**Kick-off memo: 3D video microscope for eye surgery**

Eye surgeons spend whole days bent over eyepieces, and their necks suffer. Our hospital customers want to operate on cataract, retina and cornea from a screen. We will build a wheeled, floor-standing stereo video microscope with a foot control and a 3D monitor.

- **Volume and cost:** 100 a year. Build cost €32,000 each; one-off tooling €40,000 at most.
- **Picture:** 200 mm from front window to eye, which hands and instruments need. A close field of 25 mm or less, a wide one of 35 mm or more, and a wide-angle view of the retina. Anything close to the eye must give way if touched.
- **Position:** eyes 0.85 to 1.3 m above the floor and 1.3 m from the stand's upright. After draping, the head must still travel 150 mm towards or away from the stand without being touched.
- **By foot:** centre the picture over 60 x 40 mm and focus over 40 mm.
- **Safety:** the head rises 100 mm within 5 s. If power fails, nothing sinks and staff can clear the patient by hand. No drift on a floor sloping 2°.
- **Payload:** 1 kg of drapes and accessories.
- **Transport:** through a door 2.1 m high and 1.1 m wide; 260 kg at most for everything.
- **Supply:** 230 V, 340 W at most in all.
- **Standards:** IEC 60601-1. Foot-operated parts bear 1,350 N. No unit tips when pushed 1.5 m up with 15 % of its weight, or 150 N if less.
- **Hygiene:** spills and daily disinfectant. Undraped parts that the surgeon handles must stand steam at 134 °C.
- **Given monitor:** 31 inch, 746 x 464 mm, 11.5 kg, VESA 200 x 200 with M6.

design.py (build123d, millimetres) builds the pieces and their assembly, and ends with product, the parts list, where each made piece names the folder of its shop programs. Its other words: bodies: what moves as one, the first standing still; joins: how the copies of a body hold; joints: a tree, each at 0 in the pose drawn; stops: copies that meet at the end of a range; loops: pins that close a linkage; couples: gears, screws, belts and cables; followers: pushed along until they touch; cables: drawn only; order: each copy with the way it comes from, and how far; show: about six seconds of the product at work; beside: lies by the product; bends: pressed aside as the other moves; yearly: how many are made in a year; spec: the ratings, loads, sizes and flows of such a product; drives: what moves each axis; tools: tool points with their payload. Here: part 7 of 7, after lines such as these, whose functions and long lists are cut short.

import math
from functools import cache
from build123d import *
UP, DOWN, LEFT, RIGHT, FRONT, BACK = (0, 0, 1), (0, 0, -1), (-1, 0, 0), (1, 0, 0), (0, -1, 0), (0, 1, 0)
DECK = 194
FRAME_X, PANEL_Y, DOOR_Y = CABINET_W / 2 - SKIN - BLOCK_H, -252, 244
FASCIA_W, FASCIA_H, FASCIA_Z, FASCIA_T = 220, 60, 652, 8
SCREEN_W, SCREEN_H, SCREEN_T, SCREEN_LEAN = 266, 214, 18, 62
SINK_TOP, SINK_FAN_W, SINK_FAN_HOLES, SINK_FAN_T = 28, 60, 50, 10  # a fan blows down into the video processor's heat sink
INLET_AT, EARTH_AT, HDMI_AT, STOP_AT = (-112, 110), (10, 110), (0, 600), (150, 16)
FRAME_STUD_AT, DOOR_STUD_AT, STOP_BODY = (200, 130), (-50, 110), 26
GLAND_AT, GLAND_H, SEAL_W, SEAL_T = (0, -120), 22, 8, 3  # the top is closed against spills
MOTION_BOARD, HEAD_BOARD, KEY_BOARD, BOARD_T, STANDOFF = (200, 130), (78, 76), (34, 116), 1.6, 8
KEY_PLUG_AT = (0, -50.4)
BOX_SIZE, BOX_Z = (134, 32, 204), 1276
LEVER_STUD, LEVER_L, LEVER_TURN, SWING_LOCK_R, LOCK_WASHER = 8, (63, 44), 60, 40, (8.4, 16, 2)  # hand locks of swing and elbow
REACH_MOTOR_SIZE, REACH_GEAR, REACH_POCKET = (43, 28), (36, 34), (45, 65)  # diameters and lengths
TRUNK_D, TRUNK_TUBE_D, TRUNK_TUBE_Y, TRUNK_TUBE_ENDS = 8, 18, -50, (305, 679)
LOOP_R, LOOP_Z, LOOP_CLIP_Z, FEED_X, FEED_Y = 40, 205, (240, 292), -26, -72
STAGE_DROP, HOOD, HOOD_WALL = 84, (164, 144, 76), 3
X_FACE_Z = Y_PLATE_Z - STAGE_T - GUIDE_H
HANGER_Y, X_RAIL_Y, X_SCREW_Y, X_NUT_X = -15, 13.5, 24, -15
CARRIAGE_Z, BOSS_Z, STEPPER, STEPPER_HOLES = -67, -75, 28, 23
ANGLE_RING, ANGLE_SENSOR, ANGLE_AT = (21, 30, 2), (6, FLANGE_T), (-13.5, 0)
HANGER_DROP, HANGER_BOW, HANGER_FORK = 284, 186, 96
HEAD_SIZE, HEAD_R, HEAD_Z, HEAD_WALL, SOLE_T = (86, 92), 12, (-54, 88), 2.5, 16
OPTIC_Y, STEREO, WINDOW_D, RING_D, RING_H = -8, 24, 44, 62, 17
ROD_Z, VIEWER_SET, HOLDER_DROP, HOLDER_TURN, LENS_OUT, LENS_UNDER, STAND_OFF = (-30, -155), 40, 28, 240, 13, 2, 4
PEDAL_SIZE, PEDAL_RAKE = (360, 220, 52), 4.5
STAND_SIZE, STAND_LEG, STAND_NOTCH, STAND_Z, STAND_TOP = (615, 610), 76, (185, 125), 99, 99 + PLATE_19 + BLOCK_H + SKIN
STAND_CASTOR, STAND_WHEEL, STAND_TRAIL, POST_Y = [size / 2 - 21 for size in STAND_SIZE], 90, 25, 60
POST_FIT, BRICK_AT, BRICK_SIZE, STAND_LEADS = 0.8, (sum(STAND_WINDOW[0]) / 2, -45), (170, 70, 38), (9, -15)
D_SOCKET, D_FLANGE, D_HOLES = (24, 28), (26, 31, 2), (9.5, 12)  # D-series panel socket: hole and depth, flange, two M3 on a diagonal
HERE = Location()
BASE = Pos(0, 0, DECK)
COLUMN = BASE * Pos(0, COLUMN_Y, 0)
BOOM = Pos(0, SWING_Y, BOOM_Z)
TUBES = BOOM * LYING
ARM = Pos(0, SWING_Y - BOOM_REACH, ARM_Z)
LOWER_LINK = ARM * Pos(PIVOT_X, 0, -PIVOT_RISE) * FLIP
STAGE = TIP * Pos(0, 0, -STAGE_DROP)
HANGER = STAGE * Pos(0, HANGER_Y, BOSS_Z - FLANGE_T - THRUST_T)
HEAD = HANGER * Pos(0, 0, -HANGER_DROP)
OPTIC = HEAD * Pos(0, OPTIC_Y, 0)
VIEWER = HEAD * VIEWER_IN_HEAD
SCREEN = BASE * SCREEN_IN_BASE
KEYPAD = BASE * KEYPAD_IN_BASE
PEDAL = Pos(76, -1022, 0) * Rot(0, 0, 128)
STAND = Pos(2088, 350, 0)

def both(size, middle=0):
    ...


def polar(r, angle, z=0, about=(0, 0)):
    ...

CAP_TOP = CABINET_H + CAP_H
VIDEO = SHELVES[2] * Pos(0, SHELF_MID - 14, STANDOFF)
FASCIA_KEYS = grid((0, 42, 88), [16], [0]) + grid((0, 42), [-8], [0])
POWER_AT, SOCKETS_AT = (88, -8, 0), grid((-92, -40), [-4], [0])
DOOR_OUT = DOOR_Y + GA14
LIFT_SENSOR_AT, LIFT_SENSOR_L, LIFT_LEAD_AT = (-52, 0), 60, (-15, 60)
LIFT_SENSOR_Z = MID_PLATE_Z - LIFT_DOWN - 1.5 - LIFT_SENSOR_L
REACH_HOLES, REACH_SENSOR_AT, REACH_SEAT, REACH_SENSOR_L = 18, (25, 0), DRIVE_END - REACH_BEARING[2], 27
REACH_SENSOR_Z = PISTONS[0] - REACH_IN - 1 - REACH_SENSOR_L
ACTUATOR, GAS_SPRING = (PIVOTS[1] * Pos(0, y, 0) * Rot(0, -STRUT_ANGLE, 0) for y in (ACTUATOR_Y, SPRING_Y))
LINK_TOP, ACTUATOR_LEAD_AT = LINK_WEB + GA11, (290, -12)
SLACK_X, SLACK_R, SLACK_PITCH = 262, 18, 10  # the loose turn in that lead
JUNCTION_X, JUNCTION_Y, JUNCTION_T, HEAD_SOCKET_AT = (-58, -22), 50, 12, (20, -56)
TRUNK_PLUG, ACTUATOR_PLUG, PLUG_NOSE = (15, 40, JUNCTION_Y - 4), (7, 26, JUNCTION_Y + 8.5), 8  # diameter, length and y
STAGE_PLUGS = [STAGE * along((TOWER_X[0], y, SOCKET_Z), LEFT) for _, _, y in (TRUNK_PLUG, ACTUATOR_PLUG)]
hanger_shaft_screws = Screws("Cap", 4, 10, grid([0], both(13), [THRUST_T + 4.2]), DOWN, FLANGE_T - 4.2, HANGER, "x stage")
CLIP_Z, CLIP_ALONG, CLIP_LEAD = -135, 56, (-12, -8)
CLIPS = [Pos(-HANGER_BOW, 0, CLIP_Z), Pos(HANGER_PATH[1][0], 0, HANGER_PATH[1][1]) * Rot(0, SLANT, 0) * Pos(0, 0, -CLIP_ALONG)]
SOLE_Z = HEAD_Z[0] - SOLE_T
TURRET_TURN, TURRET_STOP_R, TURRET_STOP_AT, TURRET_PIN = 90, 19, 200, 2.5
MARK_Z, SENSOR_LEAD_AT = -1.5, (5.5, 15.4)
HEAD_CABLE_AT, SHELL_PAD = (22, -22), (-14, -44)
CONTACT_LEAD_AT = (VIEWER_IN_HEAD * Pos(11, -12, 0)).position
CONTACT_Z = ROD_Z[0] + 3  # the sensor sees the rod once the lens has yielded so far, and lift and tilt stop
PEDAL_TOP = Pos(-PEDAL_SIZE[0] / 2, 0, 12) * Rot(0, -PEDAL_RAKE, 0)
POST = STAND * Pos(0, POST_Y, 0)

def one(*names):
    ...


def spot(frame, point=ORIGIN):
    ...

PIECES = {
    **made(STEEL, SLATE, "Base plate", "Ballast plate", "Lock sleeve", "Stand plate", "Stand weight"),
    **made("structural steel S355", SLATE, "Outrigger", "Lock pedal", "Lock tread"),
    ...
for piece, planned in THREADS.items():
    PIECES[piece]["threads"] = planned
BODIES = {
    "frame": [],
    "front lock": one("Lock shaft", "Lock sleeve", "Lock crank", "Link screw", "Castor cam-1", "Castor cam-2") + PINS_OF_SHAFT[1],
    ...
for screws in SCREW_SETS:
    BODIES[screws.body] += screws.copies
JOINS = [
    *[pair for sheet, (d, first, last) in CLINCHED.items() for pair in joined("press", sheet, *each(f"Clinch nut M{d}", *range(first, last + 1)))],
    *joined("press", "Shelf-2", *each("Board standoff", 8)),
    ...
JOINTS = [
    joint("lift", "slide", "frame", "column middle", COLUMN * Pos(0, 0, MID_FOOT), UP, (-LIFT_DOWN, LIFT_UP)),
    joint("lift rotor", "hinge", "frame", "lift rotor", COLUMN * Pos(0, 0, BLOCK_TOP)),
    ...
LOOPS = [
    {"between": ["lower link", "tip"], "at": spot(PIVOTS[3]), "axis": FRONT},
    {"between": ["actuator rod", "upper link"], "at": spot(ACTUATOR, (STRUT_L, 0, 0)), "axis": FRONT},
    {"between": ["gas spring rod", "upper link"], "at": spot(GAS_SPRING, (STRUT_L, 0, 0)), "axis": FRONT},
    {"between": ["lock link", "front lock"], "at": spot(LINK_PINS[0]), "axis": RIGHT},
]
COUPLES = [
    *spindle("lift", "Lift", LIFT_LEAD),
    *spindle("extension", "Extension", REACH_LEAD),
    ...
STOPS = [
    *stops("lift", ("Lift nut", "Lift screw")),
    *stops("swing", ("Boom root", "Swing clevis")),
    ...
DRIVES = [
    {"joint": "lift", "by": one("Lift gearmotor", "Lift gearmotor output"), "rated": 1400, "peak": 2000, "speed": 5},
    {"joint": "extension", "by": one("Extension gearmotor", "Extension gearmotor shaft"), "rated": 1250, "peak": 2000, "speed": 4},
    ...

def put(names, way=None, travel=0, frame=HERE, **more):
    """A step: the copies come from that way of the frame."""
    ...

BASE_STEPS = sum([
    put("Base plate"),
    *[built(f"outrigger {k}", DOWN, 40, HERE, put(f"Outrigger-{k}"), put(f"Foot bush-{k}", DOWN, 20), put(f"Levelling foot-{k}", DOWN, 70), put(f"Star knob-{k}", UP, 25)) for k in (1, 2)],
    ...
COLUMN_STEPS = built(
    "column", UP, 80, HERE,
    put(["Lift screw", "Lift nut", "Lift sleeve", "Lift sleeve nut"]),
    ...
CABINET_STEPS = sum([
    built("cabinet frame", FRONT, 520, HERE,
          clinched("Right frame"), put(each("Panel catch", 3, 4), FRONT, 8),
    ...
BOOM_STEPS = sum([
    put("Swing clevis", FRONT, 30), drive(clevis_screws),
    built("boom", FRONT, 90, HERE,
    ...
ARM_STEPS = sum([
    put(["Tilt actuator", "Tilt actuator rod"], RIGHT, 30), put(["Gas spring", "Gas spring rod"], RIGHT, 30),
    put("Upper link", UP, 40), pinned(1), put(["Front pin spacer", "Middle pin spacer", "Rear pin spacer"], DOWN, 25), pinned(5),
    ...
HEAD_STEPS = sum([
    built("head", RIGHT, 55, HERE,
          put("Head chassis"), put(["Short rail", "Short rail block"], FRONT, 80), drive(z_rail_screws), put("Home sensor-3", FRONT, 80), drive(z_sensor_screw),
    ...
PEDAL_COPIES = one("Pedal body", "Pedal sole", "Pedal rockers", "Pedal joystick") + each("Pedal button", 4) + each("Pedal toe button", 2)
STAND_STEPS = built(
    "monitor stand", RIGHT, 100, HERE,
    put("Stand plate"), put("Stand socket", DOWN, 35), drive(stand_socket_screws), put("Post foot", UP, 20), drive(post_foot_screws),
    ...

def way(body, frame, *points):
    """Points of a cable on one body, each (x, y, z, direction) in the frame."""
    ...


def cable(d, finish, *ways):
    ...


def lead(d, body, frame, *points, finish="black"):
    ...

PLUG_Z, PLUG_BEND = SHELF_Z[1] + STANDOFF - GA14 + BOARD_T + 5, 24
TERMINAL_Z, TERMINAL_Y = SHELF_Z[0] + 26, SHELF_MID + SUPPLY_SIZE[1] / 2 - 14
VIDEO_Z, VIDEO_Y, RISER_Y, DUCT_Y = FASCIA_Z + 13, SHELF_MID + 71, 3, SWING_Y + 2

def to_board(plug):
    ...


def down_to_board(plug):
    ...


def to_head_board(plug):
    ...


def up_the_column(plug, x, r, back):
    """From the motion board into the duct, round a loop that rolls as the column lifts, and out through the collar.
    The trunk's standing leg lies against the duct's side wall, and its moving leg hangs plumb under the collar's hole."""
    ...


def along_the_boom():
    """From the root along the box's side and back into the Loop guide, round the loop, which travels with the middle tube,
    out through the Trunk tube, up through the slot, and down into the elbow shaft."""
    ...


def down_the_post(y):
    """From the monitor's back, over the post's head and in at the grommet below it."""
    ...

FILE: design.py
# Supply rails
#   100-240 V, 2.3 A at most: inlet with switch, two fuses and filter, to both supplies. Its earth goes to a stud of its own on the left frame,
#     from there to the door's stud, and only then to the equipotential pin.
#   24 V 6.3 A, Motor supply to Motion board, behind a 5 A fuse; the controller runs lift, extension and tilt one at a time, 4.5 A in all at most.
#     The drivers are fed through two relays in series, each dropped by one of the Stop button's two contacts. The first charges the capacitors through
#     100 ohm, which the second then bridges. The controller reads the button and the rail, and after a stop waits for a reset on the Touchscreen.
#       lift motor 2 A (limited to 2.9 A), H-bridge U1, with Hall encoder and limit switch: by the side hole of the outer column
#       extension motor 1.3 A (its own driver limits it to 2 A), 2 A fuse, with speed and direction in, Hall count and limit switch out: by its own lead up the column
#       tilt actuator 0.6 A, H-bridge U2, with potentiometer: by the trunk and the Stage junction
#       X and Y steppers 0.7 A, drivers A1 and A2, their home sensors and the centring button: by the trunk and the Stage junction
#       focus stepper and turret motor 0.7 A, bridges on the Head board, 1 A fuse: by a core of their own in the trunk and the head lead
#     Ahead of the relays, so that they stay on: lamp and sensors of the Head board 0.2 A, 0.75 A fuse; two fans 0.13 A, the stop circuit and the limit switches,
#     0.75 A fuse; 5 V for controller, keypad, pedal and receiver.
#     The hanger's Angle sensor, 5 V, has a core in the trunk: the controller turns the joystick's X and Y by its angle, so that they follow the surgeon's view.
#     The viewer's Contact sensor has a core of its own to the controller: when the lens yields, or that core breaks, lift and tilt cannot go down.
#     The controller reads the tilt actuator's potentiometer and keeps the arm at or below level; only to clear the patient may it rise further.
#   12 V 8.3 A, Video supply to Video processor (3 A), which reads the fascia's five keys and feeds the Touchscreen (0.5 A), the cameras (0.3 A) and the Processor fan (0.1 A).
#   24 V 6.3 A, Monitor supply in the stand, with its own mains inlet, to the Monitor (4.6 A).
#   The screws lock themselves, so no motor has a brake and nothing can drop. Without power the viewer is folded up, and the arm is unlocked and swung aside.
CABLES = [
    lead(6, "frame", BASE, (INLET_AT[0], DOOR_OUT - 52, INLET_AT[1], FRONT), (-112, 130, 200, (0, -0.3, 1)), (-106, 40, TERMINAL_Z, FRONT), (-96, TERMINAL_Y, TERMINAL_Z, FRONT)),
    lead(6, "frame", BASE, (-28, TERMINAL_Y, TERMINAL_Z, BACK), (0, TERMINAL_Y + 28, TERMINAL_Z, RIGHT), (28, TERMINAL_Y, TERMINAL_Z, FRONT)),
    lead(3, "frame", BASE, (INLET_AT[0] - 14, 200, INLET_AT[1], LEFT), (-142, 200, 110, LEFT), (5 - FRAME_X, FRAME_STUD_AT[0], FRAME_STUD_AT[1] - 5, UP), finish="green"),
    lead(3, "frame", BASE, (5 - FRAME_X, FRAME_STUD_AT[0], FRAME_STUD_AT[1] + 5, UP), (-140, 208, 165, RIGHT), (-70, 226, 155, (1, 0.3, -0.6)),
         (DOOR_STUD_AT[0], DOOR_Y - 3, DOOR_STUD_AT[1] + 5, DOWN), finish="green"),
    lead(3, "frame", BASE, (DOOR_STUD_AT[0] + 5, DOOR_Y - 3, DOOR_STUD_AT[1], RIGHT), (-20, DOOR_Y - 10, EARTH_AT[1], RIGHT), (EARTH_AT[0] - 3, DOOR_Y - 6.5, EARTH_AT[1], RIGHT), finish="green"),
    lead(5, "frame", BASE, (-80, TERMINAL_Y, TERMINAL_Z, BACK), (-80, RISER_Y, TERMINAL_Z + 34, UP), (-80, RISER_Y, PLUG_Z - 8, UP), *to_board("supply"), finish="red"),
    lead(5, "frame", BASE, (84, TERMINAL_Y, TERMINAL_Z, BACK), (84, RISER_Y, TERMINAL_Z + 34, UP), (84, RISER_Y, 580, UP), (52, RISER_Y, VIDEO_Z - 20, UP), (52, -17, VIDEO_Z, FRONT), (52, VIDEO_Y, VIDEO_Z, FRONT), finish="red"),
    lead(5, "frame", BASE, (16, VIDEO_Y, VIDEO_Z, BACK), (16, -17, VIDEO_Z, BACK), (16, RISER_Y, VIDEO_Z - 20, DOWN), *down_to_board("link")),
    lead(5, "frame", BASE, (-50, 232, HDMI_AT[1], LEFT), (-104, 185, 612, FRONT), (-104, 25, VIDEO_Z, FRONT), (-76, -6, VIDEO_Z, (1, -0.3, 0)), (-54, VIDEO_Y, VIDEO_Z, FRONT)),
    cable(5, "black", way("frame", SCREEN, (0, 140, SCREEN_T - 5.5, DOWN), (0, 140, -4, DOWN)),
          way("frame", BASE, (0, -102, 950, DOWN), (*GLAND_AT, CAP_TOP + GLAND_H + 4, DOWN), (*GLAND_AT, CAP_TOP - 20, DOWN), (0, -50, 760, (0, 1, -0.7)), (0, 0, VIDEO_Z + 22, DOWN), (0, -22, VIDEO_Z, FRONT), (0, VIDEO_Y, VIDEO_Z, FRONT))),
    lead(3, "frame", BASE, (-92, 230, 680, DOWN), (-97, 190, 585, FRONT), (-97, 10, 540, (0, -1, -0.4)), *to_board("left fan")),
    lead(3, "frame", BASE, (92, 230, 680, DOWN), (97, 190, 585, FRONT), (97, 10, 540, (0, -1, -0.4)), *to_board("right fan")),
    lead(4, "frame", BASE, (STOP_AT[0] - 10, STOP_AT[1], CAP_TOP - 20, LEFT), (120, STOP_AT[1], 815, DOWN), (116, STOP_AT[1], 610, DOWN), (92, -8, 582, (-1, -0.4, 0)), (24, -20, 560, (-1, -0.4, -0.7)), *to_board("stop")),
    lead(3, "frame", BASE, (SOCKETS_AT[0][0], -232, 678, BACK), (-70, -120, 692, BACK), (-36, -17, 678, BACK), (-36, RISER_Y, 658, DOWN), *down_to_board("pedal")),
    lead(3, "frame", BASE, (SOCKETS_AT[1][0], -232, 678, BACK), (-44, -120, 694, BACK), (-20, -17, 678, BACK), (-20, RISER_Y, 658, DOWN), *down_to_board("keypad")),
    lead(3, "frame", BASE, (POWER_AT[0], -226, 674, BACK), (76, -120, 690, BACK), (32, -17, 678, BACK), (32, RISER_Y, 658, DOWN), *down_to_board("power")),
    *[lead(1.5, "frame", BASE, (x, -248, FASCIA_Z + FASCIA_H / 2 + z, BACK), (x, -240, FASCIA_Z + FASCIA_H / 2 + z, BACK), (pin, VIDEO_Y - 170, VIDEO_Z, BACK)) for (x, z, _), pin in zip(FASCIA_KEYS, (0, 38, 54, 8, 46))],
    cable(5, "black", way("frame", COLUMN, (56, 0, 56, FRONT), (72, -14, 61, RIGHT), (90, -14, 61, RIGHT), (110, -24, 90, UP), (110, -90, 440, UP)),
          way("frame", BASE, (94, -10, PLUG_Z + 30, (-0.6, -1, 0)), *to_board("lift"))),
    cable(3, "black", way("frame", COLUMN, (*LIFT_SENSOR_AT, LIFT_SENSOR_Z, DOWN), (-52, -22, 48, FRONT), (-28, -46, 48, RIGHT), (40, -42, 52, RIGHT), (76, -17.5, 57.5, RIGHT), (92, -17.5, 57.5, RIGHT), (118, -30, 90, UP), (118, -90, 450, UP)),
          way("frame", BASE, (102, -2, PLUG_Z + 20, (-1, -1, 0.4)), *to_board("lift switch"))),
    lead(3, "frame", BASE, (15, 0, BOX_Z - 38, RIGHT), (28, 5, BOX_Z - 47, (0.4, 1, -0.4)), (30, 14, BOX_Z - 52, (0, 1, -0.5)), (34, DUCT_Y, BOX_Z - 90, DOWN), (52, DUCT_Y, 590, DOWN), (52, 12, 562, (0, -1, -0.5)), (42, -8, 535, (-0.5, -0.6, -1)), *to_board("receiver")),

    # The trunk, through the hollow swing and elbow shafts to the stage. Its far end has a round plug; at the near end the coax branches off.
    # It is robot cable with a low-friction PUR jacket, rated for rolling bends of 5 diameters and for 180 degrees of twist a metre each way.
    # From the first Trunk clip to the second it only rolls, for the boom's travel. From the second to the collet of its keyed plug it lies loose in Trunk tube,
    # Slot grommet, elbow and Cable shield, and shares out the elbow's turn. That clip is tightened with the elbow straight, at the middle of its range, and the trunk untwisted.
    cable(TRUNK_D, "black", up_the_column("trunk", 0, LOOP_R, 0),
          way("column top", BOOM, (0, 0, -150, UP), (0, 0, -96, UP)),
          along_the_boom(),
          way("boom end", ARM, (0, 0, -62, DOWN)),
          way("knuckle", ARM, (-3, 0, -84, DOWN), (21, 0, -108, RIGHT)),
          way("lower link", ARM, (78, 0, -70.5, RIGHT), (450, 0, -70.5, RIGHT)),
          way("tip", STAGE_PLUGS[0], (0, 0, TRUNK_PLUG[1], DOWN))),
    lead(4, "frame", BASE, (42, VIDEO_Y, VIDEO_Z, BACK), (42, -17, VIDEO_Z, BACK), (42, RISER_Y, VIDEO_Z - 20, DOWN), (52, RISER_Y, 595, DOWN), (60, 14, 563, (0, 1, -1))),
    cable(4, "black", up_the_column("extension", -6, 36, 6),
          way("column top", BOOM, (-14, 0, -200, (-0.3, 0, 1))),
          way("boom", BOOM, (-41, -42, -140, UP), (-41, -42, 26, UP), (-20, -41, 50, RIGHT), (0, -40, 34, DOWN), (0, -40, REACH_MOTOR_SIZE[0] / 2, DOWN))),
    lead(3, "boom", TUBES, (*REACH_SENSOR_AT, REACH_SENSOR_Z, DOWN), (*REACH_SENSOR_AT, 64, DOWN), (REACH_MOTOR_SIZE[0] / 2, 0, 52, (-1, 0, -1))),
    # The actuator's lead lies in a loose turn in the lower link, which pays out as the arm goes down
    cable(3, "black", way("actuator", ACTUATOR, (225, 0, -10.5, RIGHT)),
          way("lower link", LOWER_LINK * Pos(SLACK_X, 0, 0), *[(*polar(SLACK_R, a - 90, SLACK_PITCH * a / 360), polar(2 * math.pi * SLACK_R, a, SLACK_PITCH)) for a in range(-360, 1, 90)]),
          way("lower link", LOWER_LINK, (*ACTUATOR_LEAD_AT, 16.5, (1, 0, 1.2)), (315, -12, 26, RIGHT), (405, -12, 26, RIGHT)),
          way("tip", STAGE, (-128, 38, 8, (1, 0.9, 0))), way("tip", STAGE_PLUGS[1], (0, 0, ACTUATOR_PLUG[1], DOWN))),

    # In the stage
    lead(3, "tip", STAGE, (-22, 54, -12, RIGHT), (-14, 54, -12, RIGHT)),
    lead(2, "tip", STAGE, (-28, 39, -11, FRONT), (-28, 24, -9, FRONT), (-15, 13, -8, RIGHT)),
    lead(2, "tip", STAGE, (-38, 39, -12, FRONT), (-34, -45, -12, FRONT), (-10, -62, -16, (1, -0.2, -0.6)), (0, -63, -27, DOWN), (0, -70.5, -33, FRONT)),
    cable(3, "black", way("tip", STAGE, (-30, 61, -14, BACK), (-20, 66, -16, RIGHT), (50, 65, -18, RIGHT), (70, 40, -14, FRONT)), way("y stage", STAGE, (70, 14, -28, DOWN), (70, 20, -41.5, DOWN))),
    cable(2, "black", way("tip", STAGE, (-30, 54, -18, DOWN), (-24, 60, -40, (0.5, 0.3, -1))), way("y stage", STAGE, (8, 52, -44, (1, -0.6, 0)), (20, 34, -43, FRONT), (20, 19, -43, FRONT))),
    cable(2, "black", way("x stage", STAGE * Pos(0, HANGER_Y, 0), (*ANGLE_AT, BOSS_Z, UP), (*ANGLE_AT, X_FACE_Z - 2, UP), (-21, 0, X_FACE_Z + 5, LEFT), (-29, 2, X_FACE_Z - 3, (0, 0.4, -1)),
                          (-28, 20, -64.5, BACK), (-28, 46, -64.5, BACK)),
          way("tip", STAGE, (-18, 55, -66, BACK), (-30, 67, -66, LEFT), (-44, 67, -52, UP), (-44, 67, -37, UP), (-40, 56.5, -27.5, (0.4, -1, 0.2)), (-36, 46, -18, UP))),  # its slack lies on the Hood floor
    lead(3, "tip", STAGE, (-42, 58, -18, DOWN), (-60, 60, -27, (-1, 0, -0.3)), (-72, 54, -36, (-0.2, -1, -1)), (-71, 36, -45, (0, -1, -0.5)), (12.5 - HOOD[0] / 2, *HEAD_SOCKET_AT, (0, -1, -1))),

    # The head lead: a flat loop behind the hanger's shaft, for its turn and the stage's travel, then along the bow
    cable(5, "black", way("tip", STAGE, (-HOOD[0] / 2 - 8, *HEAD_SOCKET_AT, LEFT)),
          way("tip", HANGER, (-107, 47, 14, (0, 1, -0.8)), (-88, 66, 1, (1, 0.4, -0.2)), (-30, 72, -1, RIGHT), (25, 72, -2, RIGHT)),
          way("hanger", HANGER, (44, 53, -4, FRONT), (25, 34, -5, LEFT), (-58, 31, -5, LEFT), (-92, 12, -7, (-0.6, -0.75, -0.25))),
          way("hanger", HANGER * CLIPS[1], (*CLIP_LEAD, 18, DOWN), (*CLIP_LEAD, -18, DOWN)),
          way("hanger", HANGER, (-HANGER_BOW - 8, CLIP_LEAD[1], -84, (-0.5, 0, -0.9))),
          way("hanger", HANGER * CLIPS[0], (*CLIP_LEAD, 18, DOWN), (*CLIP_LEAD, -18, DOWN)),
          way("hanger", HANGER, (-HANGER_BOW - 6, CLIP_LEAD[1], -187, (0.5, 0, -0.9)), (-158, 6, -216, (0.85, 0.4, -0.53)), (-112, 34, -244, (0.6, 0.4, -0.6)), (-100, 44, -300, DOWN)),
          way("head", HEAD, (-84, 33, -72, (1, -0.6, 0)), (-68, 22, -40, UP), (-HEAD_SIZE[0] / 2 - 8, *HEAD_CABLE_AT, RIGHT))),

    # In the head
    lead(3, "head", HEAD, (-32, *HEAD_CABLE_AT, RIGHT), (-25, 12, -23, FRONT), (-26, -26, -43, FRONT), to_head_board("lead")),
    lead(3, "head", HEAD, (28, 5, 70, FRONT), (28, -18, 68, FRONT), to_head_board("focus")),
    lead(1.5, "head", HEAD, (-25, 32, 36, UP), (-30, 18, 54, FRONT), (-30, -24, 54, FRONT), to_head_board("focus sensor")),
    lead(3, "head", HEAD, (4.5, 22.5, -60, RIGHT), (21, 22.5, -55, (1, 0, 1)), (28, 10, -44, FRONT), (27, -27, -43, FRONT), to_head_board("lamp")),
    cable(3, "black", way("bench", HEAD, (-19, 11, 37, UP), (-26, 0, 66, FRONT)), way("head", HEAD, (-26, -24, 62, FRONT), to_head_board("turret"))),
    cable(1.5, "black", way("bench", HEAD, (1, 16, MARK_Z, RIGHT), (*SENSOR_LEAD_AT, 3, UP), (*SENSOR_LEAD_AT, 18, UP), (2, 9, 23.5, (-0.4, -1, 0)), (0, -18, 24, FRONT), (0, -26, 33, UP)), way("head", HEAD, (1, -30, 62, FRONT), to_head_board("turret sensor"))),
    *[cable(1.5, "black", way("bench", HEAD, (x, -19, 56, FRONT), (x, -26, 63, UP)),
            way("head", HEAD, (x / 2 - 12, -26, 78, LEFT), (-28, -26, 62, DOWN), (-28, -26, -16, DOWN), (-29, -14, -28, BACK), (-27, 14, -26, BACK), (-32, *HEAD_CABLE_AT, LEFT))) for x in both(STEREO / 2)],
    cable(1.5, "black", way("viewer", VIEWER, (9, -3, CONTACT_Z, FRONT)), way("head", VIEWER, (13, -16, -20, UP)),
          way("head", HEAD * Pos(CONTACT_LEAD_AT), (0, 0, -3, UP), (0, 0, SOLE_T + 1, UP)), way("head", HEAD, (-29, 3, -47, FRONT), (-27, -28, -46, FRONT), to_head_board("contact sensor"))),

    # Keypad, pedal and monitor
    cable(4.5, "#c8c9cb", way("keypad", KEYPAD, (0, KEY_PLUG_AT[1] - 2.5, 8 + BOARD_T + 2.4, FRONT), (0, -73, 6, FRONT), (0, -100, 6, FRONT)),
          way("frame", HERE, (-100, -333, 230, DOWN), (-82, -335, 172, RIGHT), (-58, -331, 240, UP), (SOCKETS_AT[1][0], -260, 800, UP), (SOCKETS_AT[1][0], -260, DECK + 662, UP))),
    cable(5, "#c8c9cb", way("frame", HERE, (SOCKETS_AT[0][0], -260, DECK + 662, DOWN), (-112, -272, 600, DOWN), (-120, -345, 230, (-0.1, -0.1, -1)), (-290, -560, 50, (-1, -1.2, -0.6)), (-417, -684, 2.5, (-1, 0.2, 0)),
                            (-330, -520, 2.5, (1, 1, 0)), (-190, -420, 2.5, RIGHT), (-110, -700, 2.5, (0.2, -1, 0))),
          way("frame", PEDAL * PEDAL_TOP, (PEDAL_SIZE[0] + 20, 0, 20, LEFT), (PEDAL_SIZE[0], 0, 20, LEFT))),
    # The monitor's leads end at the socket and the supply in its stand; the loose floor leads from there to the cabinet and the wall are left off
    cable(6, "black", down_the_post(0), way("frame", POST, (STAND_LEADS[0], 0, 1320, DOWN), (STAND_LEADS[0], 0, STAND_Z + D_SOCKET[1], DOWN))),
    cable(4, "black", down_the_post(5.5), way("frame", POST, (STAND_LEADS[1], 0, 1320, DOWN), (STAND_LEADS[1], 0, STAND_Z, DOWN)),
          way("frame", STAND, (-35, POST_Y - 10, STAND_Z - 14, LEFT), (-90, 30, STAND_Z - 6, (-1, -1, 1)), (-105, BRICK_AT[1] + BRICK_SIZE[1] / 2, STAND_Z + 10, FRONT))),

    # The Processor fan, to its header on the Video processor
    lead(2, "frame", VIDEO, (0, -SINK_FAN_W / 2, SINK_TOP + 3, FRONT), (0, -45, SINK_TOP - 10, DOWN), (0, -45, BOARD_T, DOWN)),
]

product = {
    "name": "Ophthalmic 3D video microscope",
    "yearly": 100,
    "pieces": PIECES,
    "bodies": BODIES,
    "joins": JOINS,
    "joints": JOINTS,
    "stops": STOPS,
    "loops": LOOPS,
    "couples": COUPLES,
    "followers": [{"joint": "detent", "between": one("Plunger pin", "Turret"), "toward": -1},
                  {"joint": "fold detent", "between": one("Fold plunger pin", "Viewer block"), "toward": -1}],
    "bends": [one("Stage bellows", part) for part in ("X carriage", "Hanger shaft", *hanger_shaft_screws.copies)],
    "drives": DRIVES,
    "tools": [{"on": "Window ring-1", "at": spot(OPTIC, (0, 0, SOLE_Z - RING_H)), "payload_kg": 1}],
    "cables": CABLES,
    "order": BASE_STEPS + COLUMN_STEPS + CABINET_STEPS + BOOM_STEPS + ARM_STEPS + HEAD_STEPS + put(PEDAL_COPIES, UP, 50) + STAND_STEPS,
    # Pedal and monitor stand are units of their own on the floor. Their rockers, buttons and castors move, but have no joints here
    "beside": PEDAL_COPIES + ["Stand plate-1"],
    "show": [
        {"move": {"swing lock": LEVER_TURN, "elbow lock": LEVER_TURN, "viewer height": VIEWER_SET}, "seconds": 0.4},
        {"move": {"lift": 90, "extension": -60, "elbow": -45}, "seconds": 1.3},
        {"move": {"swing": -12, "extension": 20, "elbow": -70, "hanger turn": 70}, "seconds": 1.2},
        {"move": {"lift": -30, "tilt": -22, "head tilt": 15, "swing lock": 0, "elbow lock": 0}, "seconds": 1.3},
        {"light": True, "seconds": 0.3},
        {"move": {"x": 35, "y": -20, "focus": -20, "head tilt": 0}, "seconds": 1},
        {"move": {"x": 0, "y": 0, "focus": 10, "turret": TURRET_TURN, "lens holder": HOLDER_TURN, "viewer height": 0}, "seconds": 1},
        {"move": {"viewer fold": 90, "tilt": 10}, "seconds": 1},
    ],
    "spec": {"grams": 249000, "volts": 230, "watts": 340,
             "loads": [{"on": "Lock tread-1", "newtons": 1350, "way": DOWN}]},  # a foot control's load, IEC 60601-1
}
